Hand-over note: metal-gear micro servo for steering 1/18 model cars

I visited a firm that builds steering sets for a large model-car maker. Its present servos strip their gears when a wheel hits a barrier. It needs 20,000 a year. Its customer reopens the price every year, so it wants parts that more than one supplier can quote for. This is a middle-priced product: it must feel tight to a racer, but it is no showpiece.

**What it must do**
- Run on 4.8 to 6 V from the receiver, which can give 1.2 A.
- At 4.8 V: 0.29 N·m at stall, 0.1 N·m in running, and 60° in 0.16 s unloaded (375°/s).
- Survive short stalls at 6 V, with 0.34 N·m on a 15 mm steering arm.
- Stand at neutral on a 1.5 ms pulse and turn 50° each way for 1 to 2 ms. At least 80° each way must be free before anything solid stops it.
- Show no more than 1.5° of free play at the arm.

**What it must fit**
- Two posts 31 mm apart, in a pocket 13 mm wide. The servo hangs between them by ears.
- Rubber mounting grommets with 4.8 mm necks, at 37.4 mm centres, pushed in from the ends.
- Output axis 4.8 mm from the middle of the mountings, toward the lead end. That post is cut away 8 mm wide, from 13 mm below the mounting face down.
- At most 22 mm below the mounting face, 16 mm above it and 46 mm overall length.
- Steering arms with the 24-tooth, 5.8 mm spline, 3 mm long, held by an M2.5 screw.
- A JR-type three-way plug for 0.64 mm square pins at 2.54 mm pitch, on at least 180 mm of lead.

**Other points**
- At most 25 g with its lead.
- Dry tracks, with carpet fluff and fine grit. No rain.

## Design

Heights are measured from the servo's underside.

## What the steering asks of the inside

**1. Size the parts for a stall at 6 V.** On a 15 mm arm, 0.34 N·m is 0.34 / 0.015 = 23 N sideways on the spline. The same torque also reaches the end stops if the control fails. Stalls are short; 0.1 N·m, or 6.7 N at the arm, is the running load.

**2. The pocket's width sets the gears.** A case 12 mm wide at the seam grows to 12.3 mm at its foot by draft, and still drops into 13 mm. Its gear chamber is 10.3 mm across, so the largest wheel is 9.9 mm. At module 0.3, which ordinary gear shops can hob, that is 32 teeth.

## Getting 206:1 into a 12 mm case

**3. Use a small brushed motor and four spur stages.** The motor is 12 × 9.9 × 12 mm, turns 14,000 rpm and gives about 2.17 mN·m at stall behind its bridge. The stages are 7:31, 8:32, 8:32 and 11:32, which make 206:1. At 0.9 per stage, 2.17 × 206 × 0.66 = 295 N·mm. Speed is 14,000 / 206 = 68 rpm, or 408°/s, which leaves 8% for friction in the train. More ratio would lose speed and less would lose torque.

**4. Put the gears on three shafts.** A two-shaft train saves a pin, but its last three stages share one centre distance. The output's 2.7 mm hub must pass a 9.9 mm wheel, so that distance is at least 6.3 mm, or 6.5 mm with clearance, and each stage gives 32/11. The whole is then 109:1, with about half the torque. A second pin, 6.0 mm beyond the first, allows two 4:1 stages. It stands almost over the motor, so a hood above the motor pinion carries it.

**5. Match each gear's metal to its force.** At 0.34 N·m the teeth carry 70 N at the output, 27 N at the third wheel, 7.5 N at the second and 2.2 N at the first.
- Wheels 1 and 2 are brass. Wheel 3, all three compound pinions and the output gear are case-hardening steel.
- The last pinion has 11 teeth, which leave 0.8 mm of metal over its 1.22 mm bore. Eight teeth would leave 0.35 mm under the highest force.
- Each compound pinion's teeth are topped down to a spigot and pressed into the wheel: 0.05 mm tight in brass and 0.02 mm in steel, which hardly gives.

**6. Hold the pins at both ends.** The pins are hardened, 1.2 and 1.0 mm thick, and pressed about two diameters deep into the middle case. The last mesh puts 75 N on the centre pin, 1.9 mm from its upper support on a 9.1 mm span. That alone is 113 N·mm, or 665 MPa; the estimate for all the loads on the pin is 860 MPa, still to be tested.

In the top case the centre pin has a round socket. The end pin has a slot, so an error in the moulded spacing need not stop assembly. The slot's outer end shares the teeth's parting force with the pressed seat.

## Keeping the arm stiff

**7. Use one ball bearing above and a plain foot below.** A 6 × 10 × 2.5 mm bearing fills the tower and leaves about 0.9 mm of wall. A second ball bearing standing on the gear deck would meet the first wheel, whose tips pass 1.7 mm from the output axis. Instead, a 2.4 mm foot on the hub runs in a 2.44 mm bore in the deck, 12.8 mm below the bearing.

The foot takes 23 × 4.75 / 12.8 from the arm and 75 × 3.05 / 12.8 from the teeth, about 26 N together. That gives 114 MPa at the top of the hub.

**8. Read the angle at the output itself.** A potentiometer driven by its own gear would add that gear's play. This one sits under the hub, and its plastic flats press 0.04 mm tight into it. Its shaft can float 0.05 mm sideways, more than the foot's 0.02 mm, so arm loads do not reach it.

**9. Stop the output before the sensor's end.** A steel lug under the output gear runs in a half-round track and stops at 90° each way; the potentiometer runs to 105°. The stop force is 0.34 / 0.0031 = 110 N. It presses on the nylon at 33 MPa and bends the lug at 314 MPa. Running into the stop at speed adds the rotor's blow, which must still be worked out.

## Case, electronics and lead

**10. Split the case into three levels.** A case split lengthwise would cut through the bearing seat and pin bores. Here the middle case carries the deck, motor and potentiometer; the top case holds the bearing and ears; the cover closes the board's room. All three are PA6-GF30, mostly with 1 mm walls. Four 1.4 × 20 mm screws clamp them; they reach 3.8 mm into the top case and form their threads there.

**11. Lay one board under the potentiometer.** It is 0.8 mm FR4 with a controller, a 3.3 V regulator and an H-bridge. Two wires go to the motor. Three go to the potentiometer in a loop, so the board can be lifted out for soldering. The flat three-core lead leaves through a rubber grommet that the cover squeezes.

**12. Let the controller spare the supply and the motor.** Reversed at full speed, the motor would briefly draw up to twice its stall current, or 1.9 A. The controller therefore first shorts it through the bridge, which takes nothing from the receiver, and reverses it below a tenth of full speed: (6 + 0.6) / 6.2 = 1.06 A.

A stall at 6 V heats the motor with 5.8 W. When more than half drive has not moved the arm for 0.5 s, the controller lets go until the pulse calls the arm back the other way. The winding has about 0.3 g of copper in three coils, and at a standstill one coil can take two thirds of the heat. In that time its 0.1 g, at 0.39 J/g·K, warms by about 5.8 × 2/3 × 0.5 / (0.1 × 0.39) = 50 K.

## Making, at 20,000 a year

- **Three case parts:** injection moulded.
- **Output gear:** metal injection moulded, because spline, teeth, lug and keyed hub are one piece; then tapped, case hardened, ground on its journals and nickel plated.
- **Wheels and pinions:** turned and hobbed. The steel ones are case hardened.
- **Grommet:** moulded NBR.
- **Label:** die-cut PET film.
- **Board:** etched, placed and reflowed.
- **Bought:** motor, potentiometer, bearing, pins, screws, plug housing, contacts, lead and wires.

The wheels and pinions can go to any shop that hobs module 0.3. The output gear needs a metal injection moulder, so fewer suppliers can quote for it.

## Assembly and service

1. Press the compound gears together, the pinion onto the motor and the bearing onto the output gear.
2. Fit the potentiometer from below and screw it down. Bond in the motor.
3. Press in both pins. Drop on gears 1, 2 and 3 in that order.
4. Centre the potentiometer, back it from below and press the output gear onto it. Grease the teeth.
5. Lower the top case over the bearing and pins.
6. Take the board with its lead already soldered on and the grommet threaded over it. Solder the five inner wires, bond the board to its ribs and lay the grommet in its notch.
7. Before the cover hides the pads under the board, press a jig with sprung pins onto them and program the controller. Fit the cover, which goes on either way round. Drive the screws, run the servo and stick on the label.

With the screws out, the top case lifts off for inspection and fresh grease. To change gears, the output gear must be pressed back onto the potentiometer, which the bonded board then hides from below; that is still to be tested. The motor and board are bonded, so they are not service parts.

## Check against the brief

| Target | Verdict |
|---|---|
| 0.29 N·m stall at 4.8 V | To be tested; 0.295 calculated, almost no margin; a shortfall needs a stronger motor |
| 0.1 N·m running | To be tested for motor heat |
| 60° in 0.16 s | To be tested; 408°/s calculated before friction |
| 0.34 N·m stall at 6 V | To be tested; the same sum gives up to 0.37, so stresses may be a tenth higher |
| No stripped gears at a barrier | Not shown: the teeth are sized for a stall, which a hit can exceed. Its peak torque must be measured on the car and the teeth calculated for it; if they are too weak, the steering needs a servo saver |
| Supply 1.2 A | Met at stall: 6 / 6.2 Ω = 0.97 A, plus a few mA. To be tested in reversing at full speed: 1.06 A calculated, plus a few mA, as the controller brakes the motor first; without that it would be up to 1.9 A |
| Neutral at 1.5 ms, 50° for 1 to 2 ms | To be tested with the controller's program |
| 80° free each way | Met: 90° |
| Free play 1.5° | To be tested; estimated 1.2° |
| Pocket 31 × 13 mm | Met: 30.3 × 12.3 mm; the lead grommet uses the cut-away post, being 6 mm wide and 13.9 mm below the mounting face, against 8 and 13 mm |
| 22 below, 16 above, 46 long | Met: 19.6, 13.9 and 41.2 mm |
| Mountings, output position, spline, plug | Met: 4.8 mm seats at 37.4 mm, open at the ends; axis 4.8 mm toward the lead; 24 teeth, 5.8 × 3 mm, M2.5; JR three-way at 2.54 mm |
| Lead 180 mm | Met: about 230 mm |
| 25 g | To be weighed; estimated 18 g, plus up to 2 g for the lead |
| Fluff and grit | To be tested; a 0.15 mm gap round the shaft has no seal |
| Middle price | Not costed |
| More than one supplier | Open for the output gear, motor and potentiometer until two sources for each are found |

**Weak spots**
- The moulded shaft seats lie in zones 0.1 mm across. At their edges one of the last three meshes can run tight, or its contact ratio can fall just below 1. Wider backlash would cure the first and spoil the free play. Before release the mould must therefore be corrected from measured parts until every mesh runs freely and keeps contact.
- The pins are only 0.01 mm tight, to spare the nylon. A loose one stays trapped between the cases.
- A long stall can overheat the motor. At 6 V it takes 6 × 0.97 = 5.8 W, enough to risk burns or fire, so the controller lets go after 0.5 s. No servo may be sold until tests show that this is soon enough, also in stall after stall and in holding a load at half drive.
- The controller's program, with the braking before reversing and the cut-off in a long stall, is still to be written.

design.py (build123d, millimetres) builds the pieces and their assembly, and ends with product, the parts list, where each made piece names the folder of its shop programs. Its other words: bodies: what moves as one, the first standing still; joins: how the copies of a body hold; joints: a tree, each at 0 in the pose drawn; stops: copies that meet at the end of a range; couples: gears, screws, belts and cables; cables: drawn only; order: each copy with the way it comes from, and how far; show: about six seconds of the product at work; yearly: how many are made in a year; spec: the ratings, loads, sizes and flows of such a product; drives: what moves each axis; tools: tool points with their payload; tolerances: datums, sizes and fits that matter, by piece. Part 1 of 2:

FILE: design.py
"""Metal gear micro servo: a motor drives a splined output through four spur stages, and a potentiometer reports its angle."""

from collections import namedtuple
from math import acos, atan, cos, degrees, pi, radians, sin, tan

from build123d import *


# Case, outside
LENGTH, WIDTH, CORNER = 30, 12, 1.5
DRAFT = 0.5
EDGE = 0.5
TOWER_BLEND, EAR_BLEND = 0.25, 0.15
Z_COVER = 2.0  # seam of the bottom cover
Z_SEAM = 17.5
Z_EAR, EAR_THICK = 19.6, 1.8
Z_ROOF = 25.7
Z_TOWER = 29.4
EAR_SPAN, EAR_WIDTH, EAR_CORNER, EAR_EDGE = 41.2, 11.4, 1.5, 0.2
SEAT_SPAN, SEAT_D = 37.4, 4.8
TOWER_D, LOBE_D = 13.8, 9.6
RING_D, RING_HIGH = 8.7, 0.5
PIP_D, PIP_HIGH = 2.7, 0.6
RECESS_X, RECESS_LONG, RECESS_WIDE, RECESS_DEEP = -10.5, 6, 9, 0.3
LABEL_LONG, LABEL_WIDE, LABEL_CORNER, LABEL_THICK = 5.3, 8.4, 0.7, 0.1
NOTCH, Z_HEAD = 3.2, 1.3

# Shafts
SHAFT_ZONE = 0.1  # the circle round each shaft's place in which its moulded seats lie
X_OUTPUT = 4.8
LAST_CENTRES = 6.5
MIDDLE_CENTRES, FIRST_CENTRES = 6, 5.7
X_CENTRE = X_OUTPUT - LAST_CENTRES
X_END = X_CENTRE - MIDDLE_CENTRES
X_MOTOR = X_CENTRE - FIRST_CENTRES
TRAVEL = 90  # each way to the stops

# Case, inside
WALL = 1.0
FIT = 0.05
SNUG = 0.01  # push fit of the bearing and the pins in the top case
END_SLOT = 0.2  # the end pin's socket runs on this far toward the centre pin
LEAD_IN = 0.3
INSIDE_RADIUS, WALL_RADIUS = 0.3, WALL / 2  # along floors and ceilings, and between upright walls
Z_MOTOR, Z_DECK = 14.2, 15.4
LIP, LIP_HIGH, LIP_PLAY = 0.85, 0.9, 0.04
END_LIP_LONG, SIDE_LIP_LONG, SIDE_LIP_X = 4.4, 2.4, (-9.8, 9.8)
SCREW_X, SCREW_Y, BOSS_D = 13.45, 4.45, 3
SCREW_D, SCREW_LONG, HEAD_D, HEAD_HIGH = 1.4, 20, 2.8, 1.1
SCREW_PITCH, THREAD_LONG = 0.45, 6
CLEAR_D, PILOT_D, PILOT_DEEP = 1.48, 0.8 * SCREW_D, 6.8
GEAR_ROOM_D = 10.3
HOOD_D, HOOD_BEAK_D, Z_HOOD_ROOM, Z_HOOD = 5.8, 2, 16.9, 19.2
PAD_RIM, PAD_HIGH = 0.5, 0.15
SOCKET_BOSS_D, THRUST_BOSS_D, SEAT_BOSS_D = 2.8, 2.4, 3
TRACK_WIDE, TRACK_WALL, STOP_WALL = 1.8, 0.9, 1.3
POT_BOSS_D = 5
RIB = 0.8
BOARD_RIB_X, BOARD_RIB_OUT, POST_LONG = (0.2, 9.4), 0.6, 1.3  # the ribs pass the corners of the potentiometer

# Gear train, 206:1 in four stages
MODULE = 0.3
PRESSURE_ANGLE = 20
BACKLASH = 0.01  # taken off the teeth of each gear
MOTOR_BACKLASH = 0.05  # taken off the first wheel's teeth instead, for the play of the motor in its pilot
Gear = namedtuple("Gear", "teeth shift tip backlash", defaults=[BACKLASH])
MOTOR_PINION, FIRST_WHEEL = Gear(7, 0.5, 2.9), Gear(31, -0.5, 9.6, MOTOR_BACKLASH)
SMALL_PINION, MIDDLE_WHEEL = Gear(8, 0.45, 3.2), Gear(32, -0.45, 9.9)
LAST_PINION, LAST_WHEEL = Gear(11, 0.5, 4.15), Gear(32, -0.33, 9.9)
CENTRE_PIN_D, END_PIN_D = 1.2, 1
PIN_PLAY = 0.02  # the bores are too fine to hone, so they are reamed to size and kept free of the case
PIN_PRESS = 0.01  # in the seats of the middle case
BRASS_PRESS, STEEL_PRESS = 0.05, 0.02  # of a pinion in its wheel; a steel wheel hardly gives, and more would close the pinion's bore on its pin
Cluster = namedtuple("Cluster", "wheel face bore press pinion long pin z")
GEAR_1 = Cluster(FIRST_WHEEL, 1.0, 2.5, BRASS_PRESS, SMALL_PINION, 3.4, CENTRE_PIN_D, 17.25)
GEAR_2 = Cluster(MIDDLE_WHEEL, 1.0, 2.5, BRASS_PRESS, SMALL_PINION, 3.3, END_PIN_D, 19.4)
GEAR_3 = Cluster(MIDDLE_WHEEL, 1.7, 3.5, STEEL_PRESS, LAST_PINION, 5.0, CENTRE_PIN_D, 20.7)
DISH_DEEP, DISH_D, DISH_HUB_D = 1.65, 3.6, 5.4  # the first wheel reaches down round the seat of its pin
MOTOR_PRESS = 0.015
END_PLAY, OUTPUT_END_PLAY = 0.05, 0.1
BREAK = 0.1
CENTRE_PIN_LONG, Z_CENTRE_PIN = 14, 14.7
END_PIN_LONG, Z_END_PIN = 7, 17.35
MOTOR_SHAFT_D = 1
MOTOR_PINION_LONG, MOTOR_PINION_BORE, Z_MOTOR_PINION = 1.5, MOTOR_SHAFT_D - MOTOR_PRESS, 15.2

# Output gear
SPLINE_TEETH, SPLINE_D, SPLINE_ROOT_D = 24, 5.8, 5.25  # standard 24-tooth servo spline
SPLINE_GAP, SPLINE_GAP_FLOOR, SPLINE_LEAD_IN = 0.5, 0.14, 0.2
SPLINE_LONG, Z_TIP = 3, 33.5
ARM_THREAD, ARM_THREAD_PITCH, ARM_THREAD_DEEP = 2.5, 0.45, 5  # M2.5 for the arm's screw
Z_OUTPUT, OUTPUT_FACE = 22.8, 3
SHOULDER_D, SHOULDER_HIGH = 6.8, 0.2
CORE_DEEP = 9.2
HUB_D, HUB_LONG = 2.7, 9.2
FOOT_D, FOOT_LONG, FOOT_PLAY = 2.4, 2.1, 0.04  # the hub's journal in the gear deck
KEY_D, KEY_FLATS, KEY_DEEP, KEY_PRESS = 1.43, 1, 2.5, 0.04
STOP_RADIUS, LUG_WIDE, LUG_THICK, LUG_LONG = 3.1, 1.4, 1.5, 3
BEARING_BORE, BEARING_D, BEARING_WIDE = 6, 10, 2.5  # MR106
INNER_RING_D = 7.4
Z_BEARING = Z_OUTPUT + OUTPUT_FACE + SHOULDER_HIGH
OUTPUT_LONG = Z_TIP - Z_OUTPUT
Z_FOOT = Z_OUTPUT - HUB_LONG
JOURNAL_D = BEARING_BORE + 0.006  # k5

# Motor, potentiometer and board
MOTOR_D, MOTOR_FLATS, MOTOR_LONG = 12, 9.9, 12
MOTOR_BOSS_D, MOTOR_BOSS_HIGH = 4, 0.7
MOTOR_TAG_Y, MOTOR_TAG_LONG = 3.2, 1
ARMATURE_D, ARMATURE_LONG, COMMUTATOR_D, AIR_GAP, MOTOR_ENDS = 7.6, 7.4, 2.2, 0.2, 0.9
POT_SIDE, POT_HIGH, POT_BUSH_D, POT_BUSH_HIGH, POT_SHAFT_D = 9, 4, 3, 1.3, 1.4
POT_SHAFT_PLAY, POT_SHAFT_FLOAT, POT_SHAFT_KEYED = 0.1, 0.15, 2.1
POT_TAG_Y, POT_TAG_PITCH, POT_TAG_LONG = 2.5, 2.5, 1.5
TAG_WIDE, TAG_THICK = 1, 0.3
POT_SCREW_X, POT_SCREW_LONG, POT_HEAD_D, POT_PROUD = 10.8, 3, 4, 0.1
Z_POT = 8
Z_POT_SEAT = Z_POT + POT_HIGH
BOARD_FROM, BOARD_TO, BOARD_WIDE, BOARD_THICK, Z_BOARD = -0.35, 13.1, 9.8, 0.8, 2.1
BOARD_NOTCH_D, BOARD_PLAY = 4.6, 0.1
FET_X, FET_Y, SHIFTER_X, SHIFTER_Y = 2.1, 3, 4.9, 1.5
LEAD_PAD_X, POT_PAD_X, POT_PAD_Y, POT_PAD_PITCH, MOTOR_PAD_X, MOTOR_PAD_Y = 11.5, 6.1, -3.6, 1.5, 0.7, 0.9

# Lead
CORE_D = 1.1
WIRE_D, LOOP_X, Z_LOOP = 0.6, 9.6, 5.6  # inner wires and their service loop
Z_LEAD = Z_BOARD + BOARD_THICK + CORE_D / 2
NECK_WIDE, NECK_HIGH, FLANGE, FLANGE_THICK, NOSE_LONG, SQUEEZE = 5, 2.8, 0.5, 0.8, 1.2, 0.4  # grommet
X_WALL = LENGTH / 2 + (Z_SEAM - Z_LEAD) * tan(radians(DRAFT))
# The ribbon tied in its hank: the middle core's place, then the bearing and the lift of the ground core beside it
HANK = [
    (21.0, 0.2, 4.1, 90, 30), (23.5, -1.4, 4.8, 50, 65), (25.2, -4.6, 4.9, 20, 80), (26.2, -8.9, 5.1, 10, 85), (27.1, -16.0, 5.6, 0, 90),
    (27.3, -21.0, 6.1, 0, 90), (27.3, -25.9, 7.0, 0, 90), (28.7, -28.9, 6.7, 0, 90), (31.1, -29.8, 6.3, 0, 90), (33.4, -28.4, 5.5, 0, 90),
    (34.0, -25.5, 4.6, 0, 90), (32.5, -22.5, 4.2, 0, 90), (30.6, -19.1, 4.7, 0, 90), (30.7, -15.2, 5.0, 0, 90), (32.3, -11.3, 4.8, 0, 90),
    (36.6, -7.0, 3.3, 0, 90), (37.4, -4.1, 2.7, 0, 90), (35.1, -2.5, 2.5, 0, 90), (32.1, -7.2, 3.9, 0, 90), (31.0, -10.7, 3.4, 0, 90),
    (29.5, -14.9, 3.1, 0, 90), (28.8, -20.2, 3.3, 0, 90), (28.7, -25.7, 2.9, 0, 90), (29.6, -29.2, 2.5, 0, 90), (31.4, -31.4, 2.1, 0, 90),
    (34.0, -31.8, 2.0, 0, 90), (36.1, -30.4, 1.9, 0, 90), (36.8, -27.7, 1.8, 0, 90), (35.7, -24.7, 2.3, 0, 90), (33.3, -21.5, 3.8, 0, 90),
    (32.0, -17.7, 4.3, 0, 90), (32.6, -14.0, 3.9, 0, 90), (36.2, -9.3, 2.0, 0, 90), (39.6, -4.8, 1.9, 0, 90), (40.2, -1.8, 2.1, 0, 90),
    (39.1, 0.1, 2.1, 0, 90), (36.6, 0.6, 2.0, 0, 90), (33.3, -2.0, 2.3, 0, 90), (30.3, -6.9, 2.4, 0, 60), (28.4, -11.2, 1.0, 0, 15),
    (27.6, -14.3, 0.9, -20, 0), (26.1, -17.5, 3.1, -75, 0), (25.6, -18.5, 7.0, -90, 0), (27.4, -18.7, 9.4, -90, 0), (30.3, -18.8, 9.7, -90, 0),
    (33.7, -18.5, 6.5, -90, 0), (34.0, -18.7, 3.1, -75, 0), (32.1, -19.6, 0.9, -65, 0), (28.5, -21.4, 0.8, -65, 0), (24.8, -23.2, 1.0, -65, 10),
    (21.0, -24.9, 1.3, -70, 35), (17.6, -25.4, 1.8, -90, 70), (14.7, -24.6, 2.3, 45, 85), (12.3, -22.6, 2.8, 40, 65), (10.7, -19.7, 3.0, 40, 55),
    (8.9, -17.0, 3.2, 55, 50), (6.0, -15.2, 3.8, 70, 50), (2.7, -14.7, 4.7, 75, 50),
]

# Plug: JR servo pattern, three sockets at 2.54 mm for 0.64 mm square pins
PLUG_LONG, PLUG_WIDE, PLUG_THICK, PITCH = 14, 8, 2.7, 2.54
GRIP_LONG, NOSE_WIDE, KEY_CHAMFER = 5, 7.6, 0.6
LATCH_FROM, WINDOW_FROM, WINDOW_TO, LATCH_WIDE, LATCH_DIP = 5.6, 7.8, 9.1, 1.35, 0.4
PANEL_X, PANEL_LONG, PANEL_WIDE = 1.9, 1.5, 6
CELL, CELL_LONG, MOUTH = 1.7, 13.3, 1
CONTACT, CONTACT_SHEET, CRIMP_FROM = 1.6, 0.2, 1
PLUG = Pos(-2.5, -15.5, 5.1) * Rot(0, 0, 183) * Rot(0, 6, 0) * Rot(-47, 0, 0)

SCREWS = [(sx * SCREW_X, sy * SCREW_Y) for sx in (-1, 1) for sy in (-1, 1)]
SLOPE = tan(radians(DRAFT))
FLARE = (Z_SEAM - Z_COVER) * SLOPE
BOARD_RIBS = [(x, side * (WIDTH / 2 - WALL + FLARE)) for x in BOARD_RIB_X for side in (-1, 1)]
RIGHTWARD = (Align.MIN, Align.CENTER)
BASE = (Align.CENTER, Align.CENTER, Align.MIN)
HANG = (Align.CENTER, Align.CENTER, Align.MAX)


def level(z):
    return Plane.XY.offset(z)


def outline(grow=0.0):
    """The plan of the case at its middle seam, grown all round."""
    with BuildSketch(mode=Mode.PRIVATE) as plan:
        RectangleRounded(LENGTH + 2 * grow, WIDTH + 2 * grow, CORNER + grow)
    return plan.sketch


def cavity_plan(grow=0.0):
    """The room between the walls and the four screw bosses, grown all round."""
    with BuildSketch(mode=Mode.PRIVATE) as plan:
        Rectangle(LENGTH - 2 * (WALL - grow), WIDTH - 2 * (WALL - grow))
        with Locations(*SCREWS):
            Circle(BOSS_D / 2 - grow, mode=Mode.SUBTRACT)
    return plan.sketch


def bay_plan(grow=0.0):
    """The room under the gear deck, in whose corners the screws run free."""
    with BuildSketch(mode=Mode.PRIVATE) as plan:
        RectangleRounded(LENGTH - 2 * (WALL - grow), WIDTH - 2 * (WALL - grow), CORNER - WALL + grow)
    return plan.sketch


def drafted(x, y, d, z_from, z_to):
    """A round boss or cored hole that is d across at z_to and widens toward z_from."""
    high = abs(z_to - z_from)
    wide = d / 2 + high * SLOPE
    below, above = (wide, d / 2) if z_to > z_from else (d / 2, wide)
    with BuildPart(mode=Mode.PRIVATE) as part:
        with Locations((x, y, min(z_from, z_to))):
            Cone(below, above, high, align=BASE)
    return part.part


def pilot(x, y, z_mouth, z_tip, z_floor):
    """The cored hole of a thread-forming screw, which has the pilot's size at the screw's tip."""
    with BuildPart(mode=Mode.PRIVATE) as hole:
        add(drafted(x, y, PILOT_D - 2 * SLOPE * (z_floor - z_tip), z_mouth, z_floor))
        with Locations((x, y, z_mouth)):
            Cone(CLEAR_D / 2, PILOT_D / 2, LEAD_IN, align=BASE)
    return hole.part


def hanging(plan, z_root, z_end):
    """Ribs or pockets, symmetric about the centre line, that run down from z_root and narrow by the draft."""
    with BuildPart(mode=Mode.PRIVATE) as part:
        extrude(plan.sketch, z_root - z_end, taper=DRAFT)
    return part.part.moved(Location((0, 0, z_root), (180, 0, 0)))


def toothed(gear):
    """The outline of an involute gear with a tooth on +X."""
    angle = radians(PRESSURE_ANGLE)
    pitch = MODULE * gear.teeth / 2
    base, root, tip = pitch * cos(angle), pitch + MODULE * (gear.shift - 1.25), gear.tip / 2
    thick = MODULE * (pi / 2 + 2 * gear.shift * tan(angle)) - gear.backlash

    def half(r):
        roll = acos(min(base / r, 1))
        return thick / (2 * pitch) + tan(angle) - angle - tan(roll) + roll

    def spot(r, turn):
        return r * cos(turn), r * sin(turn)

    foot = max(base, root)
    radii = [foot + (tip - foot) * share for share in (0, 0.15, 0.4, 0.7, 1)]
    step = 2 * pi / gear.teeth
    with BuildLine(mode=Mode.PRIVATE) as tooth:
        for side in (-1, 1):
            Spline(*[spot(r, side * half(r)) for r in radii])
            if root < foot:
                Line(spot(root, side * half(foot)), spot(foot, side * half(foot)))
        ThreePointArc(spot(tip, -half(tip)), spot(tip, 0), spot(tip, half(tip)))
        ThreePointArc(spot(root, half(foot)), spot(root, step / 2), spot(root, step - half(foot)))
    return Face(Wire([edge.rotate(Axis.Z, degrees(k * step)) for k in range(gear.teeth) for edge in tooth.edges()]))


def top_case_skin():
    with BuildPart(mode=Mode.PRIVATE) as tower:
        with BuildSketch(level(Z_EAR)):
            with Locations((X_OUTPUT, 0)):
                Circle(TOWER_D / 2)
            with Locations((X_CENTRE, 0)):
                Circle(LOBE_D / 2)
            Rectangle(LENGTH, WIDTH, mode=Mode.INTERSECT)
        extrude(amount=Z_TOWER - Z_EAR, taper=DRAFT)
        chamfer(tower.edges().group_by(Axis.Z)[-1], EDGE)
        for x, d, high in ((X_OUTPUT, RING_D, RING_HIGH), (X_CENTRE, PIP_D, PIP_HIGH)):
            with BuildSketch(level(Z_TOWER)):
                with Locations((x, 0)):
                    Circle(d / 2)
            extrude(amount=high)
            fillet(tower.edges(Select.LAST).group_by(Axis.Z)[-1], 0.35)
    with BuildPart(mode=Mode.PRIVATE) as ears:
        with BuildSketch(level(Z_EAR)):
            RectangleRounded(EAR_SPAN, EAR_WIDTH, EAR_CORNER)
        extrude(amount=EAR_THICK)
        fillet(ears.edges().group_by(Axis.Z)[-1], EAR_EDGE)
        with Locations((0, 0, Z_EAR + EAR_THICK)), GridLocations(SEAT_SPAN, 0, 2, 1):
            Hole(SEAT_D / 2)
    with BuildPart(mode=Mode.PRIVATE) as skin:
        with BuildSketch(level(Z_EAR)):
            add(outline())
        extrude(amount=Z_ROOF - Z_EAR, taper=DRAFT)
        chamfer(skin.edges().group_by(Axis.Z)[-1], EDGE)
        with BuildSketch(level(Z_SEAM)):
            add(outline())
        extrude(amount=Z_EAR - Z_SEAM)
        add(tower.part)
        add(ears.part)
        # Blends at the foot of the tower and at the roots of the ears
        roof, ear = (skin.edges().filter_by_position(Axis.Z, z - FIT / 10, z + FIT / 10) for z in (Z_ROOF, Z_EAR + EAR_THICK))
        feet = roof.filter_by(GeomType.CIRCLE).filter_by(lambda edge: edge.radius > CORNER)
        roots = ear.filter_by_position(Axis.X, -LENGTH / 2, LENGTH / 2)
        fillet(feet, TOWER_BLEND)
        fillet(roots, EAR_BLEND)
        with BuildSketch(level(Z_ROOF)):
            with Locations((RECESS_X, 0)):
                Rectangle(RECESS_LONG, RECESS_WIDE)
        extrude(amount=-RECESS_DEEP, mode=Mode.SUBTRACT)
    return skin.part


def top_case_room():
    """The gear chamber with its bearing seat, pin sockets and pilot holes"""
    z_ceiling = Z_ROOF - RECESS_DEEP - RIB
    with BuildPart(mode=Mode.PRIVATE) as room:
        with BuildSketch(level(Z_SEAM)):
            add(cavity_plan())
        extrude(amount=z_ceiling - Z_SEAM, taper=DRAFT)
        fillet(room.edges().group_by(Axis.Z)[-1], INSIDE_RADIUS)
        with BuildSketch(level(Z_SEAM)):
            with Locations((X_OUTPUT, 0)):
                Circle(TOWER_D / 2 - WALL)
            Rectangle(LENGTH, WIDTH - 2 * WALL, mode=Mode.INTERSECT)
        extrude(amount=Z_BEARING - Z_SEAM, taper=DRAFT)
        for x, z in ((X_OUTPUT, Z_BEARING), (X_CENTRE, z_ceiling), (X_END, z_ceiling)):
            add(drafted(x, 0, GEAR_ROOM_D, Z_SEAM, z))
        with BuildSketch(level(z_ceiling)):
            with Locations((X_CENTRE, 0)):
                Circle(LOBE_D / 2 - WALL)
        extrude(amount=Z_BEARING - z_ceiling, taper=DRAFT)
        # Pocket that keeps the lobe's wall even
        with BuildSketch(level(Z_BEARING)):
            with Locations((X_CENTRE, 0)):
                Circle(LOBE_D / 2 - WALL - FIT)
                Circle(SOCKET_BOSS_D / 2, mode=Mode.SUBTRACT)
            with Locations((X_OUTPUT, 0)):
                Circle(BEARING_D / 2 + WALL, mode=Mode.SUBTRACT)
        extrude(amount=Z_TOWER - WALL - Z_BEARING, taper=DRAFT)
        # Bearing seat with its lead-in, relief over the inner ring, and the way out for the shaft
        with Locations((X_OUTPUT, 0, Z_BEARING)):
            Cone(BEARING_D / 2 + 0.18, BEARING_D / 2, LEAD_IN, align=BASE)
            Cylinder((BEARING_D + SNUG) / 2, BEARING_WIDE, align=BASE)
            Cylinder(INNER_RING_D / 2 + 0.2, BEARING_WIDE + 0.15, align=BASE)
            Cylinder(BEARING_BORE / 2 + 0.15, Z_TOWER + RING_HIGH - Z_BEARING, align=BASE)
        # Thrust boss over the third gear, with the round socket of the centre pin
        mouth = GEAR_3.z + GEAR_3.long + 2 * END_PLAY
        add(drafted(X_CENTRE, 0, THRUST_BOSS_D, Z_BEARING, mouth), mode=Mode.SUBTRACT)
        with Locations((X_CENTRE, 0, mouth)):
            Cylinder((CENTRE_PIN_D + SNUG) / 2, Z_CENTRE_PIN + CENTRE_PIN_LONG + 2 * BREAK - mouth, align=BASE)
            Cone(CENTRE_PIN_D / 2 + 2 * BREAK, CENTRE_PIN_D / 2, LEAD_IN, align=BASE)
        # Thrust boss over the second gear; the pin lies in the outer end of its slot, which bears the teeth's parting force as the flanks bear their driving force
        mouth = GEAR_2.z + GEAR_2.long + 2 * END_PLAY
        add(drafted(X_END, 0, SOCKET_BOSS_D, z_ceiling, mouth), mode=Mode.SUBTRACT)
        with BuildSketch(level(mouth)):
            with Locations((X_END + END_SLOT / 2, 0)):
                SlotCenterToCenter(END_SLOT, END_PIN_D + SNUG)
        extrude(amount=Z_END_PIN + END_PIN_LONG + 2 * BREAK - mouth)
        with BuildSketch(level(mouth)):
            with Locations((X_END + END_SLOT / 2, 0)):
                SlotCenterToCenter(END_SLOT, END_PIN_D + 4 * BREAK)
        extrude(amount=LEAD_IN, taper=degrees(atan(2 * BREAK / LEAD_IN)))
        for x, y in SCREWS:
            add(pilot(x, y, Z_SEAM, Z_HEAD + SCREW_LONG, Z_SEAM + PILOT_DEEP))
    return room.part


def make_top_case():
    with BuildPart() as case:
        add(top_case_skin())
        add(top_case_room(), mode=Mode.SUBTRACT)
    return case.part


def middle_case_room():
    """What lies under the gear deck: the pockets of motor and potentiometer, the board's ribs and the lead's notch"""
    with BuildPart(mode=Mode.PRIVATE) as room:
        with BuildSketch(level(Z_COVER)):
            add(bay_plan(FLARE))
        extrude(amount=Z_MOTOR - Z_COVER, taper=DRAFT)
        # Cradle of the motor, which runs down as a wall between its can and the board
        with BuildSketch(mode=Mode.PRIVATE) as cradle:
            with Locations((X_MOTOR, 0)):
                Circle(MOTOR_D / 2 + FIT + WALL)
                Circle(MOTOR_D / 2 + FIT, mode=Mode.SUBTRACT)
                Rectangle(MOTOR_D, WIDTH, align=RIGHTWARD, mode=Mode.INTERSECT)
        add(hanging(cradle, Z_MOTOR, Z_MOTOR - MOTOR_LONG), mode=Mode.SUBTRACT)
        # Radii where the cradle meets the side walls, and all round under the deck
        upright = room.edges().filter_by_position(Axis.Z, Z_COVER + WALL, Z_MOTOR - WALL)
        fillet(upright.filter_by_position(Axis.X, X_MOTOR, 0), WALL_RADIUS)
        fillet(room.edges().group_by(Axis.Z)[-1], INSIDE_RADIUS)
        # Ribs that key the potentiometer, and the boss of its screw, which ends short so that the head clamps it
        with BuildSketch(mode=Mode.PRIVATE) as keys:
            with Locations((X_OUTPUT, 0)), GridLocations(POT_SIDE / 3, POT_SIDE + 2 * FIT + WALL, 2, 2):
                Rectangle(RIB, WALL)
            with Locations((POT_SCREW_X, 0)):
                Circle(POT_SCREW_X - X_OUTPUT - POT_SIDE / 2 - FIT)
                Rectangle(LENGTH / 2 - POT_SCREW_X, RIB, align=RIGHTWARD)
        add(hanging(keys, Z_MOTOR, Z_POT + POT_PROUD), mode=Mode.SUBTRACT)
        # Boss round the output's lower bearing, and a cross of ribs: the potentiometer lies against them
        with BuildSketch(mode=Mode.PRIVATE) as seat:
            with Locations((X_OUTPUT, 0)):
                Circle(POT_BOSS_D / 2)
                Rectangle(POT_SIDE + 2 * WALL, RIB)
                Rectangle(RIB, WIDTH)
        add(hanging(seat, Z_MOTOR, Z_POT_SEAT), mode=Mode.SUBTRACT)
        add(pilot(POT_SCREW_X, 0, Z_POT, Z_POT + POT_SCREW_LONG, Z_MOTOR))
        # Ribs that the board lies against
        with BuildSketch(mode=Mode.PRIVATE) as ribs:
            with Locations(*BOARD_RIBS):
                Rectangle(WALL, 2 * BOARD_RIB_OUT + 2 * FLARE)
        add(hanging(ribs, Z_MOTOR, Z_BOARD + BOARD_THICK), mode=Mode.SUBTRACT)
        # Pilot of the motor, which runs on into the hood
        with Locations((X_MOTOR, 0, Z_MOTOR)):
            Cylinder((MOTOR_BOSS_D + FIT) / 2, Z_HOOD_ROOM - Z_MOTOR, align=BASE)
            Cone(MOTOR_BOSS_D / 2 + 0.2, MOTOR_BOSS_D / 2, 0.2, align=BASE)
        # Seat of the potentiometer's bush and, on the same core pin, the closed bore that bears the output's hub
        with Locations((X_OUTPUT, 0, Z_POT_SEAT)):
            Cylinder((POT_BUSH_D + FIT) / 2, Z_FOOT - BREAK - Z_POT_SEAT, align=BASE)
            Cone(POT_BUSH_D / 2 + LEAD_IN, POT_BUSH_D / 2, LEAD_IN, align=BASE)
            Cylinder((FOOT_D + FOOT_PLAY) / 2, Z_DECK - LEAD_IN - Z_POT_SEAT, align=BASE)
        with BuildSketch(level(Z_COVER)):
            with Locations((LENGTH / 2, 0)):
                Rectangle(4 * WALL, NECK_WIDE)
        extrude(amount=NECK_HIGH)
        for x, y in SCREWS:
            add(drafted(x, y, CLEAR_D, Z_COVER, Z_SEAM))
    return room.part


def stop_tower():
    """The half-round track of the stop lug, round a collar that takes a push on the spline and stands clear of the hub"""
    z_top = Z_OUTPUT - 0.3
    inner, outer = STOP_RADIUS - TRACK_WIDE / 2, STOP_RADIUS + TRACK_WIDE / 2
    with BuildPart(mode=Mode.PRIVATE) as tower:
        # The patch of the deck into which its root blends
        with Locations((0, 0, Z_DECK)):
            Cylinder(outer + TRACK_WALL + WALL_RADIUS, Z_DECK - Z_MOTOR, align=HANG)
        with BuildSketch(level(Z_DECK)):
            Circle(outer + TRACK_WALL)
            with Locations((-LUG_THICK / 2 - STOP_WALL, 0)):
                Rectangle(LENGTH, LENGTH, align=RIGHTWARD, mode=Mode.INTERSECT)
            with Locations((-LAST_CENTRES, 0)):
                Circle(GEAR_ROOM_D / 2, mode=Mode.SUBTRACT)
        extrude(amount=z_top - Z_DECK, taper=DRAFT)
        fillet(tower.edges(Select.LAST).group_by(Axis.Z)[0], INSIDE_RADIUS)
        with BuildSketch(mode=Mode.PRIVATE) as track:
            Circle(outer)
            Circle(inner, mode=Mode.SUBTRACT)
            with Locations((-LUG_THICK / 2, 0)):
                Rectangle(LENGTH, LENGTH, align=RIGHTWARD, mode=Mode.INTERSECT)
        add(hanging(track, z_top, Z_DECK), mode=Mode.SUBTRACT)
        fillet(tower.edges(Select.LAST).group_by(Axis.Z)[0], INSIDE_RADIUS)
        with BuildSketch(level(z_top)):
            Circle(inner)
            Rectangle(LENGTH, LENGTH, align=RIGHTWARD, mode=Mode.INTERSECT)
        extrude(amount=Z_OUTPUT - OUTPUT_END_PLAY - z_top)
        with BuildSketch(mode=Mode.PRIVATE) as throat:
            with Locations((-HUB_D / 2, 0)):
                SlotCenterToCenter(HUB_D, HUB_D + 0.14)
        add(hanging(throat, Z_OUTPUT, Z_DECK), mode=Mode.SUBTRACT)
    return tower.part


def make_middle_case():
    with BuildPart() as case:
        with BuildSketch(level(Z_COVER)):
            add(outline(FLARE))
        extrude(amount=Z_SEAM - Z_COVER, taper=DRAFT)
        # Sunken gear deck, and lips that locate the top case
        with BuildSketch(mode=Mode.PRIVATE) as lips:
            with GridLocations(LENGTH - 2 * WALL, 0, 2, 1):
                Rectangle(2 * LIP, END_LIP_LONG)
            with Locations(*[(x, 0) for x in SIDE_LIP_X]), GridLocations(0, WIDTH - 2 * WALL, 1, 2):
                Rectangle(SIDE_LIP_LONG, 2 * LIP)
        with BuildSketch(level(Z_DECK)):
            add(cavity_plan())
            add(lips.sketch, mode=Mode.SUBTRACT)
            with Locations((X_CENTRE, 0)):
                Circle(GEAR_ROOM_D / 2)
        extrude(amount=Z_SEAM - Z_DECK, mode=Mode.SUBTRACT)
        fillet(case.edges(Select.LAST).group_by(Axis.Z)[0], INSIDE_RADIUS)
        with BuildSketch(level(Z_SEAM)):
            add(lips.sketch)
            add(cavity_plan(-LIP_PLAY), mode=Mode.INTERSECT)
        extrude(amount=LIP_HIGH)
        chamfer(case.edges().group_by(Axis.Z)[-1], 0.2)
        # Hood over the motor pinion, open toward the first gear
        with BuildSketch(level(Z_DECK)):
            with Locations((X_MOTOR, 0)):
                Circle(HOOD_D / 2)
        extrude(amount=Z_HOOD - Z_DECK, taper=DRAFT)
        fillet(case.edges(Select.LAST).group_by(Axis.Z)[0], INSIDE_RADIUS)
        with BuildSketch(level(Z_DECK)):
            with Locations((X_CENTRE, 0)):
                Circle(GEAR_ROOM_D / 2)
            with Locations((X_MOTOR, 0)):
                Circle(HOOD_D / 2 + WALL_RADIUS, mode=Mode.INTERSECT)
            with Locations((X_END, 0)):
                Circle(HOOD_BEAK_D / 2, mode=Mode.SUBTRACT)
        extrude(amount=Z_HOOD - Z_DECK, taper=-DRAFT, mode=Mode.SUBTRACT)
        with Locations((X_OUTPUT, 0, 0)):
            add(stop_tower())
        add(middle_case_room(), mode=Mode.SUBTRACT)
        with Locations((X_OUTPUT, 0, Z_DECK)):
            Cone((FOOT_D + FOOT_PLAY) / 2, FOOT_D / 2 + 2 * BREAK, LEAD_IN, align=HANG, mode=Mode.SUBTRACT)
        # Thrust pads of the gears, and the press seats of their pins, two diameters deep
        add(drafted(X_CENTRE, 0, SEAT_BOSS_D, Z_DECK, GEAR_1.z - END_PLAY - PAD_HIGH))
        for x, gear, floor in ((X_CENTRE, GEAR_1, Z_CENTRE_PIN), (X_END, GEAR_2, Z_END_PIN)):
            mouth, seat = gear.z - END_PLAY, gear.pin - PIN_PRESS
            with Locations((x, 0, mouth)):
                Cylinder(gear.pin / 2 + PAD_RIM - FIT, PAD_HIGH, align=HANG)
                Cylinder(seat / 2, mouth - floor, align=HANG, mode=Mode.SUBTRACT)
                Cone(seat / 2, seat / 2 + BREAK, 2 * BREAK, align=HANG, mode=Mode.SUBTRACT)
    return case.part


def corner_notches(grow=0.0):
    with BuildSketch(mode=Mode.PRIVATE) as plan:
        with GridLocations(LENGTH + 2 * FLARE, WIDTH + 2 * FLARE, 2, 2):
            RectangleRounded(2 * (NOTCH + grow), 2 * (NOTCH + grow), CORNER + grow)
    return plan.sketch


def cover_tray():
    """The hollow of the bottom cover, with a pocket that lies under the board's transistors either way round"""
    with BuildPart(mode=Mode.PRIVATE) as tray:
        with BuildSketch(level(WALL)):
            add(bay_plan(FLARE))
            add(corner_notches(LIP), mode=Mode.SUBTRACT)
        extrude(amount=Z_COVER - WALL)
        fillet(tray.edges().group_by(Axis.Z)[0], INSIDE_RADIUS)
        with BuildSketch(level(WALL)):
            RectangleRounded(2 * SHIFTER_X + 3, 2 * FET_Y + 2.8, 0.5)
        extrude(amount=RIB - WALL)
    return tray.part


def make_bottom_cover():
    """Its two ends are alike, so it fits either way round."""
    with BuildPart() as cover:
        with BuildSketch():
            add(outline(FLARE))
        extrude(amount=Z_COVER)
        chamfer(cover.edges().group_by(Axis.Z)[0], EDGE)
        with BuildSketch():
            add(corner_notches())
        extrude(amount=Z_HEAD, mode=Mode.SUBTRACT)
        add(cover_tray(), mode=Mode.SUBTRACT)
        # Lips that enter the corners of the middle case and the notches of the board, clear of screws, motor and grommet
        passage = CLEAR_D / 2 + FIT
        with BuildSketch(level(Z_COVER)):
            with Locations(*SCREWS):
                Circle(BOARD_NOTCH_D / 2 - BOARD_PLAY)
            with GridLocations(2 * (SCREW_X + passage), 2 * (SCREW_Y + passage), 2, 2):
                RectangleRounded(4 * passage, 4 * passage, passage, mode=Mode.SUBTRACT)
            add(bay_plan(FLARE - LIP_PLAY), mode=Mode.INTERSECT)
            with Locations((X_MOTOR, 0), (-X_MOTOR, 0)):
                Circle(MOTOR_D / 2 + BREAK, mode=Mode.SUBTRACT)
            Rectangle(LENGTH, NECK_WIDE + 2 * FLANGE + 0.2, mode=Mode.SUBTRACT)
        extrude(amount=LIP_HIGH)
        chamfer(cover.edges().group_by(Axis.Z)[-1], 2 * BREAK)
        # Posts under the board's ribs, which leave room for the thickest board
        with BuildSketch(level(WALL)):
            with Locations(*BOARD_RIBS):
                Rectangle(POST_LONG, 2 * BOARD_RIB_OUT)
            mirror(about=Plane.YZ)
            add(bay_plan(FLARE), mode=Mode.INTERSECT)
        extrude(amount=Z_BOARD - BOARD_PLAY - WALL)
        with Locations(*[(x, y, Z_COVER) for x, y in SCREWS]):
            Hole(passage)
    return cover.part


def make_label():
    with BuildPart() as label:
        with BuildSketch():
            RectangleRounded(LABEL_LONG, LABEL_WIDE, LABEL_CORNER)
        extrude(amount=LABEL_THICK)
    return label.part


def pinion_profile(cluster):
    """Radius and height along a pinion's outside, from its spigot up."""
    spigot, tip = (cluster.bore + cluster.press) / 2, cluster.pinion.tip / 2
    return [(spigot - BREAK, 0), (spigot, BREAK), (spigot, cluster.face), (tip, cluster.face), (tip, cluster.long - BREAK), (tip - BREAK, cluster.long)]


def pinion(cluster):
    """Its teeth run from end to end; topped down to a spigot, they grip the wheel's bore like a knurl."""
    with BuildPart() as part:
        with BuildSketch(Plane.XZ):
            Polygon((0, 0), *pinion_profile(cluster), (0, cluster.long), align=None)
        revolve(axis=Axis.Z)
        extrude(toothed(cluster.pinion._replace(tip=cluster.pinion.tip + 0.02)), cluster.long, dir=(0, 0, 1), mode=Mode.INTERSECT)
        bore = cluster.pin + PIN_PLAY
        with Locations(Plane.XY.rotated((180, 0, 0))):
            CounterSinkHole(bore / 2, bore / 2 + BREAK, counter_sink_angle=90)
    return part.part


def wheel(gear, face, bore):
    with BuildPart() as part:
        extrude(toothed(gear), face, dir=(0, 0, 1))
        with Locations((0, 0, face)):
            CounterSinkHole(bore / 2, bore / 2 + BREAK, counter_sink_angle=90)
    return part.part


def make_first_pinion():
    return pinion(GEAR_1)


def make_second_pinion():
    return pinion(GEAR_2)


def make_third_pinion():
    return pinion(GEAR_3)


def make_first_wheel():
    with BuildPart() as part:
        with BuildSketch(level(-DISH_DEEP)):
            add(toothed(GEAR_1.wheel))
        extrude(amount=GEAR_1.face, dir=(0, 0, 1))
        with Locations((0, 0, GEAR_1.face)):
            Cylinder(DISH_HUB_D / 2, DISH_DEEP, align=HANG)
            chamfer(part.edges().group_by(Axis.Z)[-1], BREAK)
            CounterSinkHole(GEAR_1.bore / 2, GEAR_1.bore / 2 + BREAK, counter_sink_angle=90)
        Cylinder(DISH_D / 2, DISH_DEEP, align=HANG, mode=Mode.SUBTRACT)
    return part.part


def make_second_wheel():
    return wheel(GEAR_2.wheel, GEAR_2.face, GEAR_2.bore)


def make_third_wheel():
    return wheel(GEAR_3.wheel, GEAR_3.face, GEAR_3.bore)


def make_motor_pinion():
    with BuildPart() as part:
        extrude(toothed(MOTOR_PINION), MOTOR_PINION_LONG, dir=(0, 0, 1))
        with Locations(Plane.XY.rotated((180, 0, 0))):
            CounterSinkHole(MOTOR_PINION_BORE / 2, (MOTOR_PINION_BORE + BREAK) / 2, counter_sink_angle=90)
    return part.part


def make_output_gear():
    z_spline = OUTPUT_LONG - SPLINE_LONG
    with BuildPart() as gear:
        Cylinder(JOURNAL_D / 2, z_spline, align=BASE)
        chamfer(gear.edges().group_by(Axis.Z)[-1], BREAK)
        with Locations((0, 0, z_spline)):
            Cylinder(SPLINE_D / 2, SPLINE_LONG, align=BASE)
        chamfer(gear.edges().group_by(Axis.Z)[-1], SPLINE_LEAD_IN)
        with BuildSketch(level(z_spline)):
            with PolarLocations(0, SPLINE_TEETH):
                root, tip = SPLINE_ROOT_D / 2, SPLINE_D / 2
                Polygon((root, SPLINE_GAP_FLOOR / 2), (root, -SPLINE_GAP_FLOOR / 2), (tip, -SPLINE_GAP / 2), (tip, SPLINE_GAP / 2), align=None)
            with PolarLocations(SPLINE_D / 2, SPLINE_TEETH):
                Rectangle(BREAK, SPLINE_GAP, align=RIGHTWARD)
        extrude(amount=SPLINE_LONG, mode=Mode.SUBTRACT)
        # Wheel, and the shoulder under the bearing's inner ring
        extrude(toothed(LAST_WHEEL), OUTPUT_FACE, dir=(0, 0, 1))
        Cylinder(SHOULDER_D / 2, OUTPUT_FACE + SHOULDER_HIGH, align=BASE)
        with Locations((0, 0, OUTPUT_LONG)):
            CounterSinkHole(ARM_THREAD / 2, ARM_THREAD / 2 + BREAK, ARM_THREAD_DEEP, 90)
            Hole((ARM_THREAD - ARM_THREAD_PITCH) / 2, CORE_DEEP)
        # Hub that passes the third and first wheels and runs on its foot in the gear deck
        neck = HUB_LONG - FOOT_LONG
        add(drafted(0, 0, HUB_D - 2 * SLOPE * neck, 0, -neck))
        Cylinder(FOOT_D / 2, HUB_LONG, align=HANG)
        chamfer(gear.edges().group_by(Axis.Z)[0], 2 * BREAK)
        # Socket that grips the flats of the potentiometer's shaft
        with BuildSketch(level(-HUB_LONG)):
            Circle(KEY_D / 2)
            Rectangle(2 * KEY_D, KEY_FLATS, mode=Mode.INTERSECT)
        extrude(amount=KEY_DEEP, mode=Mode.SUBTRACT)
        with Locations((0, 0, -HUB_LONG)):
            Cone(KEY_D / 2 + FIT, KEY_FLATS / 2 - FIT, LEAD_IN, align=BASE, mode=Mode.SUBTRACT)
        # Stop lug, curved like its track
        with BuildSketch():
            Circle(STOP_RADIUS + LUG_WIDE / 2)
            Circle(STOP_RADIUS - LUG_WIDE / 2, mode=Mode.SUBTRACT)
            Rectangle(LAST_WHEEL.tip, LUG_THICK, align=RIGHTWARD, mode=Mode.INTERSECT)
        extrude(amount=-LUG_LONG)
        chamfer(gear.faces().filter_by(Plane.XY).filter_by_position(Axis.Z, -LUG_LONG - FIT, FIT - LUG_LONG).edges(), LEAD_IN)
    return gear.part


def make_board():
    with BuildPart() as board:
        with BuildSketch():
            with Locations((BOARD_FROM, 0)):
                Rectangle(BOARD_TO - BOARD_FROM, BOARD_WIDE, align=RIGHTWARD)
            with Locations(*SCREWS):
                Circle(BOARD_NOTCH_D / 2, mode=Mode.SUBTRACT)
        extrude(amount=BOARD_THICK)
    return board.part


def make_grommet():
    """Strain relief along X, between two flanges; the cover squeezes its neck into the notch and onto the lead"""
    under = Z_LEAD - Z_COVER
    neck = WALL + 2 * FIT
    with BuildPart() as grommet:
        for start, long, grow in ((FIT - neck - FLANGE_THICK, FLANGE_THICK, FLANGE), (FIT - neck, neck, 0), (FIT, FLANGE_THICK, FLANGE)):
            with BuildSketch(Plane.YZ.offset(start)) as section:
                with Locations((0, -under)):
                    Rectangle(NECK_WIDE + 2 * grow, NECK_HIGH + SQUEEZE + grow, align=(Align.CENTER, Align.MIN))
                if grow:
                    fillet(section.vertices().group_by(Axis.Y)[-1], grow)
            extrude(amount=long)
        with BuildSketch(Plane.YZ.offset(FIT + FLANGE_THICK)):
            SlotOverall(NECK_WIDE - 0.1, NECK_HIGH - 0.1)
        extrude(amount=NOSE_LONG)
        with BuildSketch(Plane.YZ):
            SlotOverall(3 * CORE_D, CORE_D)
        extrude(amount=NECK_WIDE, both=True, mode=Mode.SUBTRACT)
    return grommet.part


def pin(d, long):
    with BuildPart() as part:
        Cylinder(d / 2, long, align=BASE)
        chamfer(part.edges().filter_by(GeomType.CIRCLE), BREAK)
    return part.part


def make_centre_pin():
    return pin(CENTRE_PIN_D, CENTRE_PIN_LONG)


def make_end_pin():
    return pin(END_PIN_D, END_PIN_LONG)


def bearing_ring(bore, outside):
    with BuildPart() as ring:
        with BuildSketch():
            Circle(outside / 2)
            Circle(bore / 2, mode=Mode.SUBTRACT)
        extrude(amount=BEARING_WIDE)
        chamfer(ring.edges().filter_by(GeomType.CIRCLE), BREAK)
    return ring.part


def make_inner_ring():
    return bearing_ring(BEARING_BORE, INNER_RING_D)


def make_outer_ring():
    return bearing_ring(INNER_RING_D + 2 * FIT, BEARING_D)


def make_motor_can():
    with BuildPart() as can:
        with BuildSketch():
            Circle(MOTOR_D / 2)
            Rectangle(MOTOR_D, MOTOR_FLATS, mode=Mode.INTERSECT)
        extrude(amount=-MOTOR_LONG)
        fillet(can.edges().group_by(Axis.Z)[-1], 0.4)
        Cylinder(MOTOR_BOSS_D / 2, MOTOR_BOSS_HIGH, align=BASE)
        with Locations((0, 0, -MOTOR_LONG)):
            Cylinder(MOTOR_BOSS_D / 2, MOTOR_BOSS_HIGH, align=HANG)
            with GridLocations(0, 2 * MOTOR_TAG_Y, 1, 2):
                Box(TAG_WIDE, TAG_THICK, MOTOR_TAG_LONG, align=HANG)
        with Locations((0, 0, -MOTOR_ENDS)):
            Cylinder(ARMATURE_D / 2 + AIR_GAP, MOTOR_LONG - 2 * MOTOR_ENDS, align=HANG, mode=Mode.SUBTRACT)
        with Locations((0, 0, MOTOR_BOSS_HIGH)):
            Hole(MOTOR_SHAFT_D / 2 + 0.02, MOTOR_BOSS_HIGH + MOTOR_LONG)
    return can.part


def make_motor_rotor():
    with BuildPart() as rotor:
        with Locations((0, 0, END_PLAY - MOTOR_LONG)):
            Cylinder(MOTOR_SHAFT_D / 2, MOTOR_LONG - END_PLAY + Z_MOTOR_PINION + MOTOR_PINION_LONG - Z_MOTOR, align=BASE)
        chamfer(rotor.edges().filter_by(GeomType.CIRCLE), BREAK)
        with Locations((0, 0, -MOTOR_ENDS - END_PLAY)):
            Cylinder(COMMUTATOR_D / 2, MOTOR_LONG - 2 * (MOTOR_ENDS + END_PLAY), align=HANG)
        # Three wound poles
        with BuildSketch(level(-MOTOR_ENDS - 0.5)):
            Circle(ARMATURE_D / 2)
            with PolarLocations(ARMATURE_D / 2, 3):
                Rectangle(ARMATURE_D / 2, 0.9, mode=Mode.SUBTRACT)
        extrude(amount=-ARMATURE_LONG)
    return rotor.part


def make_potentiometer():
    with BuildPart() as body:
        with BuildSketch():
            RectangleRounded(POT_SIDE, POT_SIDE, 1)
        extrude(amount=-POT_HIGH)
        chamfer(body.edges().group_by(Axis.Z)[-1], 0.3)
        Cylinder(POT_BUSH_D / 2, POT_BUSH_HIGH, align=BASE)
        with Locations((0, POT_TAG_Y, -POT_HIGH)), GridLocations(POT_TAG_PITCH, 0, 3, 1):
            Box(TAG_WIDE, TAG_THICK, POT_TAG_LONG, align=HANG)
        with Locations((0, 0, POT_BUSH_HIGH)):
            Hole((POT_SHAFT_D + POT_SHAFT_PLAY) / 2, POT_BUSH_HIGH + POT_HIGH - WALL)
    return body.part


def make_potentiometer_shaft():
    """Its plastic flats are a press fit in the hub. It floats in its bush by more than the output's play, so that no load on the spline reaches it."""
    z_foot, z_tip = WALL + POT_SHAFT_FLOAT - POT_HIGH, Z_FOOT + POT_SHAFT_KEYED - Z_POT_SEAT
    z_flats = POT_BUSH_HIGH
    with BuildPart() as shaft:
        with Locations((0, 0, z_foot)):
            Cylinder(POT_SHAFT_D / 2, z_tip - z_foot, align=BASE)
        chamfer(shaft.edges().group_by(Axis.Z)[-1], LEAD_IN)
        with BuildSketch(level(z_flats)):
            with GridLocations(0, KEY_FLATS + KEY_PRESS + POT_SHAFT_D, 1, 2):
                Rectangle(POT_SHAFT_D, POT_SHAFT_D)
        extrude(amount=z_tip - z_flats, mode=Mode.SUBTRACT)
    return shaft.part


def screw(long, head):
    """Thread-forming pan head screw with a cross recess."""
    with BuildPart() as part:
        Cylinder(head / 2, HEAD_HIGH, align=BASE)
        fillet(part.edges().group_by(Axis.Z)[-1], 0.3)
        Cylinder(SCREW_D / 2, long, align=HANG)
        chamfer(part.edges().group_by(Axis.Z)[0], 0.25)
        with BuildSketch(level(HEAD_HIGH)):
            Rectangle(1.6, 0.35)
            Rectangle(0.35, 1.6)
        extrude(amount=-0.6, mode=Mode.SUBTRACT)
    return part.part


def make_case_screw():
    return screw(SCREW_LONG, HEAD_D)


def make_potentiometer_screw():
    return screw(POT_SCREW_LONG, POT_HEAD_D)


def make_plug_housing():
    top = PLUG_THICK / 2
    with BuildPart() as plug:
        with BuildSketch(Plane.YZ.offset(GRIP_LONG)) as nose:
            Rectangle(NOSE_WIDE, PLUG_THICK)
            chamfer(nose.vertices().group_by(Axis.Y)[0], KEY_CHAMFER)
        extrude(amount=PLUG_LONG - GRIP_LONG)
        chamfer(plug.faces().sort_by(Axis.X)[-1].edges(), 0.25)
        with BuildSketch(Plane.YZ):
            Rectangle(PLUG_WIDE, PLUG_THICK)
        extrude(amount=GRIP_LONG)
        with BuildSketch(Plane.YZ):
            with GridLocations(PITCH, 0, 3, 1):
                Rectangle(CELL, CELL)
        extrude(amount=CELL_LONG, mode=Mode.SUBTRACT)
        with BuildSketch(Plane.YZ.offset(PLUG_LONG)):
            with GridLocations(PITCH, 0, 3, 1):
                Rectangle(CELL, CELL)
        extrude(amount=CELL_LONG - PLUG_LONG, taper=degrees(atan((CELL - MOUTH) / 2 / (PLUG_LONG - CELL_LONG))), mode=Mode.SUBTRACT)
        # Three latches that dip behind the contacts, and the windows in front of them
        with Locations(((LATCH_FROM + WINDOW_TO) / 2, 0, top)):
            Box(WINDOW_TO - LATCH_FROM, PLUG_WIDE, top - CELL / 2 + LATCH_DIP / 2, align=HANG, mode=Mode.SUBTRACT)
        for y in (-PITCH, 0, PITCH):
            with BuildSketch(Plane.XZ.offset(-y)):
                Polygon((LATCH_FROM, CELL / 2), (WINDOW_FROM, CELL / 2 - LATCH_DIP), (WINDOW_FROM, top - LATCH_DIP / 2), (LATCH_FROM, top), align=None)
            extrude(amount=LATCH_WIDE / 2, both=True)
        with Locations((PANEL_X, 0, top)):
            Box(PANEL_LONG, PANEL_WIDE, BREAK, align=HANG, mode=Mode.SUBTRACT)
    return plug.part


def make_contact():
    """A folded socket box, with a crimp round the core behind it."""
    inside = CONTACT - 2 * CONTACT_SHEET
    with BuildPart() as contact:
        with BuildSketch(Plane.YZ.offset(WINDOW_FROM + FIT)):
            RectangleRounded(CONTACT, CONTACT, 0.3)
            Rectangle(inside, inside, mode=Mode.SUBTRACT)
            Rectangle(BREAK, CONTACT, align=(Align.CENTER, Align.MIN), mode=Mode.SUBTRACT)
        extrude(amount=CELL_LONG - WINDOW_FROM - 2 * FIT)
        with BuildSketch(Plane.YZ.offset(CRIMP_FROM)):
            with Locations((0, (CONTACT_SHEET - CONTACT) / 2)):
                Rectangle(1, CONTACT_SHEET)
        extrude(amount=WINDOW_FROM + FIT - CRIMP_FROM)
        with BuildSketch(Plane.YZ.offset(CRIMP_FROM)):
            Circle(CORE_D / 2 + CONTACT_SHEET)
            Circle(CORE_D / 2, mode=Mode.SUBTRACT)
        extrude(amount=1.5)
        with BuildSketch(Plane.YZ.offset(CRIMP_FROM + 2.5)):
            with Locations((0, -CONTACT_SHEET)):
                RectangleRounded(1.3, 1, 0.4)
        extrude(amount=2)
    return contact.part


def core(side):
    """The way of one core from its pad to its contact: side is 1 for ground, 0 for supply and -1 for signal."""
    y = side * CORE_D
    stations = [Vector(X_WALL + FLANGE_THICK + NOSE_LONG + BREAK, 0, Z_LEAD), *(Vector(row[:3]) for row in HANK), (PLUG * Pos(-3, 0, 0)).position]
    way = [((LEAD_PAD_X, y, Z_LEAD), (1, 0, 0)), ((stations[0].X, y, Z_LEAD), (1, 0, 0))]
    for before, here, after, (*_, bearing, lift) in zip(stations, stations[1:], stations[2:], HANK):
        ahead = ((here - before).normalized() + (after - here).normalized()).normalized()
        beside = Vector(1, 0, 0).rotate(Axis.Y, -lift).rotate(Axis.Z, bearing)
        way.append((here + (beside - ahead * beside.dot(ahead)).normalized() * y, ahead))
    way += [((PLUG * Pos(x, -side * PITCH, 0)).position, Plane(PLUG).x_dir) for x in (0, CRIMP_FROM + 2.5)]
    return [["frame", list(point), list(direction)] for point, direction in way]


def potentiometer_wire(side):
    """From its tag round a loop, long enough to lift the board out, to its hole."""
    z = Z_LOOP - side * (WIRE_D + FIT)
    radius = (POT_TAG_Y - POT_PAD_Y) / 2
    x_tag, z_tag = X_OUTPUT - side * POT_TAG_PITCH, Z_POT - POT_TAG_LONG
    way = [((x_tag, POT_TAG_Y, z_tag), Vector(LOOP_X - x_tag, 0, 2 * (z - z_tag)).normalized()), ((LOOP_X, POT_TAG_Y, z), (1, 0, 0)),
           ((LOOP_X + radius, POT_TAG_Y - radius, z), (0, -1, 0)), ((LOOP_X, POT_PAD_Y, z), (-1, 0, 0)),
           ((POT_PAD_X + side * POT_PAD_PITCH, POT_PAD_Y, Z_BOARD + BOARD_THICK), (0, 0, -1))]
    return [["frame", list(point), list(direction)] for point, direction in way]

def motor_wire(side):
    z = Z_BOARD - WIRE_D / 2
    return [["frame", [X_MOTOR + TAG_WIDE / 2, side * MOTOR_TAG_Y, z], [1, 0, 0]], ["frame", [MOTOR_PAD_X, side * MOTOR_PAD_Y, z], [1, 0, 0]]]


def half_tooth(gear):
    return 180 / gear.teeth


if __name__ == "__main__":
    case_screw, contact = make_case_screw(), make_contact()
    assembly = Compound(children=[
        Location((0, 0, 0)) * make_middle_case(),  # Middle case-1
        Location((0, 0, 0)) * make_top_case(),  # Top case-1
        Location((0, 0, 0)) * make_bottom_cover(),  # Bottom cover-1
        *[Location((x, y, Z_HEAD), (180, 0, 0)) * case_screw for x, y in SCREWS],  # Case screw
        Location((RECESS_X, 0, Z_ROOF - RECESS_DEEP)) * make_label(),  # Label-1
        Location((X_OUTPUT, 0, Z_OUTPUT)) * make_output_gear(),  # Output gear-1
        Location((X_OUTPUT, 0, Z_BEARING)) * make_inner_ring(),  # Inner ring-1
        Location((X_OUTPUT, 0, Z_BEARING)) * make_outer_ring(),  # Outer ring-1
        Location((X_CENTRE, 0, Z_CENTRE_PIN)) * make_centre_pin(),  # Centre pin-1
        Location((X_END, 0, Z_END_PIN)) * make_end_pin(),  # End pin-1
        Location((X_CENTRE, 0, GEAR_1.z)) * make_first_wheel(),  # First wheel-1
        Location((X_CENTRE, 0, GEAR_1.z), half_tooth(GEAR_1.pinion)) * make_first_pinion(),  # First pinion-1
        Location((X_END, 0, GEAR_2.z)) * make_second_wheel(),  # Second wheel-1
        Location((X_END, 0, GEAR_2.z)) * make_second_pinion(),  # Second pinion-1
        Location((X_CENTRE, 0, GEAR_3.z), half_tooth(GEAR_3.wheel)) * make_third_wheel(),  # Third wheel-1
        Location((X_CENTRE, 0, GEAR_3.z), half_tooth(GEAR_3.pinion)) * make_third_pinion(),  # Third pinion-1
        Location((X_MOTOR, 0, Z_MOTOR)) * make_motor_can(),  # Motor can-1
        Location((X_MOTOR, 0, Z_MOTOR)) * make_motor_rotor(),  # Motor rotor-1
        Location((X_MOTOR, 0, Z_MOTOR_PINION)) * make_motor_pinion(),  # Motor pinion-1
        Location((X_OUTPUT, 0, Z_POT_SEAT)) * make_potentiometer(),  # Potentiometer-1
        Location((X_OUTPUT, 0, Z_POT_SEAT)) * make_potentiometer_shaft(),  # Potentiometer shaft-1
        Location((POT_SCREW_X, 0, Z_POT), (180, 0, 0)) * make_potentiometer_screw(),  # Potentiometer screw-1
        Location((0, 0, Z_BOARD)) * make_board(),  # Board-1
        Location((X_WALL, 0, Z_LEAD)) * make_grommet(),  # Grommet-1
        PLUG * make_plug_housing(),  # Plug housing-1
        *[PLUG * Location((0, y, 0)) * contact for y in (-PITCH, 0, PITCH)],  # Contact
    ])

STEEL, BRASS, NYLON = "case-hardening steel 16MnCr5", "brass C360", "PA6-GF30"
CASE_BLACK = "#2b2d2f plastic"
MOTOR = "brushed DC motor 12 x 9.9 x 12, 4.8 V 0.77 A, 6.2 ohm, 14000 rpm, 2.2 mNm at stall"
POTENTIOMETER = "rotary potentiometer 5k, 9 mm, 210 degrees, 1.4 mm acetal shaft with two flats"
BEARING = "ball bearing MR106, 6 x 10 x 2.5"
UP, DOWN = [0, 0, 1], [0, 0, -1]
CASE_SCREWS = [f"Case screw-{k}" for k in (1, 2, 3, 4)]
CONTACTS = [f"Contact-{k}" for k in (1, 2, 3)]


def made(name, material, finish):
    return {name: {"folder": name.lower().replace(" ", "_"), "material": material, "finish": finish}}


def hinge(name, x, z, **more):
    return {"name": name, "type": "hinge", "on": "frame", "moves": name, "at": [x, 0, z], "axis": UP, **more}


def forming_thread(threaded, long):
    return [{"male": True, "d": SCREW_D, "pitch": -SCREW_PITCH, "from": [0, 0, threaded - long], "to": [0, 0, -long]}]


def put(*copies, way=UP, travel=30):
    return {"put": list(copies), "from": way, "travel": travel}


def shaft_places(*seats):
    """The drawing of a case half: its bores, each given by x and z, are placed from the seam and the first two of them."""
    points = [[round(x, 2), 0, round(z, 2)] for x, z in seats]
    return {"datums": [[0, (WIDTH - WALL) / 2, Z_SEAM], *points[:2]], "features": [{"at": point, "position": SHAFT_ZONE} for point in points]}


def cluster_steps(name):
    """A compound gear is pressed together aside, then dropped onto its pin."""
    return {"group": f"{name} gear", "steps": [{"put": [f"{name} wheel-1"]}, put(f"{name} pinion-1", travel=8)]}, put(f"@{name} gear")


product = {
    "name": "Metal gear micro servo",
    "yearly": 20000,
    "pieces": {
        **made("Top case", NYLON, CASE_BLACK),
        **made("Middle case", NYLON, CASE_BLACK),
        **made("Bottom cover", NYLON, CASE_BLACK),
        **made("Label", "PET", "#c9ccd0 plastic"),
        **made("Output gear", STEEL, "nickel"),
        **made("First wheel", BRASS, "brass"),
        **made("Second wheel", BRASS, "brass"),
        **made("Third wheel", STEEL, "steel"),
        **made("First pinion", STEEL, "steel"),
        **made("Second pinion", STEEL, "steel"),
        **made("Third pinion", STEEL, "steel"),
        **made("Motor pinion", BRASS, "brass"),
        **made("Board", "FR4", "green plastic"),
        **made("Grommet", "rubber NBR", "black rubber"),
        "Centre pin": {"bought": "hardened ground pin 1.2 x 14", "material": "bearing steel 100Cr6", "finish": "steel"},
        "End pin": {"bought": "hardened ground pin 1 x 7", "material": "bearing steel 100Cr6", "finish": "steel"},
        "Inner ring": {"bought": BEARING, "material": "bearing steel 100Cr6", "finish": "steel", "grams": 0.2},
        "Outer ring": {"bought": BEARING, "material": "bearing steel 100Cr6", "finish": "steel", "grams": 0.35},
        "Motor can": {"bought": MOTOR, "material": "steel DC01", "finish": "zinc steel", "grams": 3.0},
        "Motor rotor": {"bought": MOTOR, "material": "stainless steel 420", "finish": "steel", "grams": 1.5},
        "Potentiometer": {"bought": POTENTIOMETER, "material": "PBT-GF30", "finish": "black plastic", "grams": 0.7},
        "Potentiometer shaft": {"bought": POTENTIOMETER, "material": "acetal (POM)", "finish": "black plastic", "grams": 0.02},
        "Case screw": {"bought": "thread-forming pan head screw 1.4 x 20, cross recess", "material": "bolt steel 23MnB4", "finish": "nickel", "threads": forming_thread(THREAD_LONG, SCREW_LONG)},
        "Potentiometer screw": {"bought": "thread-forming washer head screw 1.4 x 3, cross recess", "material": "bolt steel 23MnB4", "finish": "nickel", "threads": forming_thread(POT_SCREW_LONG, POT_SCREW_LONG)},
        "Plug housing": {"bought": "JR servo plug housing, 3 way, 2.54 mm", "material": "PBT-GF30", "finish": "#3a3c3e plastic", "grams": 0.25},
        "Contact": {"bought": "female crimp contact 2.54 mm, 3 A, tin plated", "material": "phosphor bronze", "finish": "nickel", "grams": 0.08},
    },
    "bodies": {
        "frame": ["Middle case-1"],
        "output": ["Output gear-1", "Inner ring-1", "Potentiometer shaft-1"],
        "third gear": ["Third wheel-1", "Third pinion-1"],
        "second gear": ["Second wheel-1", "Second pinion-1"],
        "first gear": ["First wheel-1", "First pinion-1"],
        "rotor": ["Motor rotor-1", "Motor pinion-1"],
    },
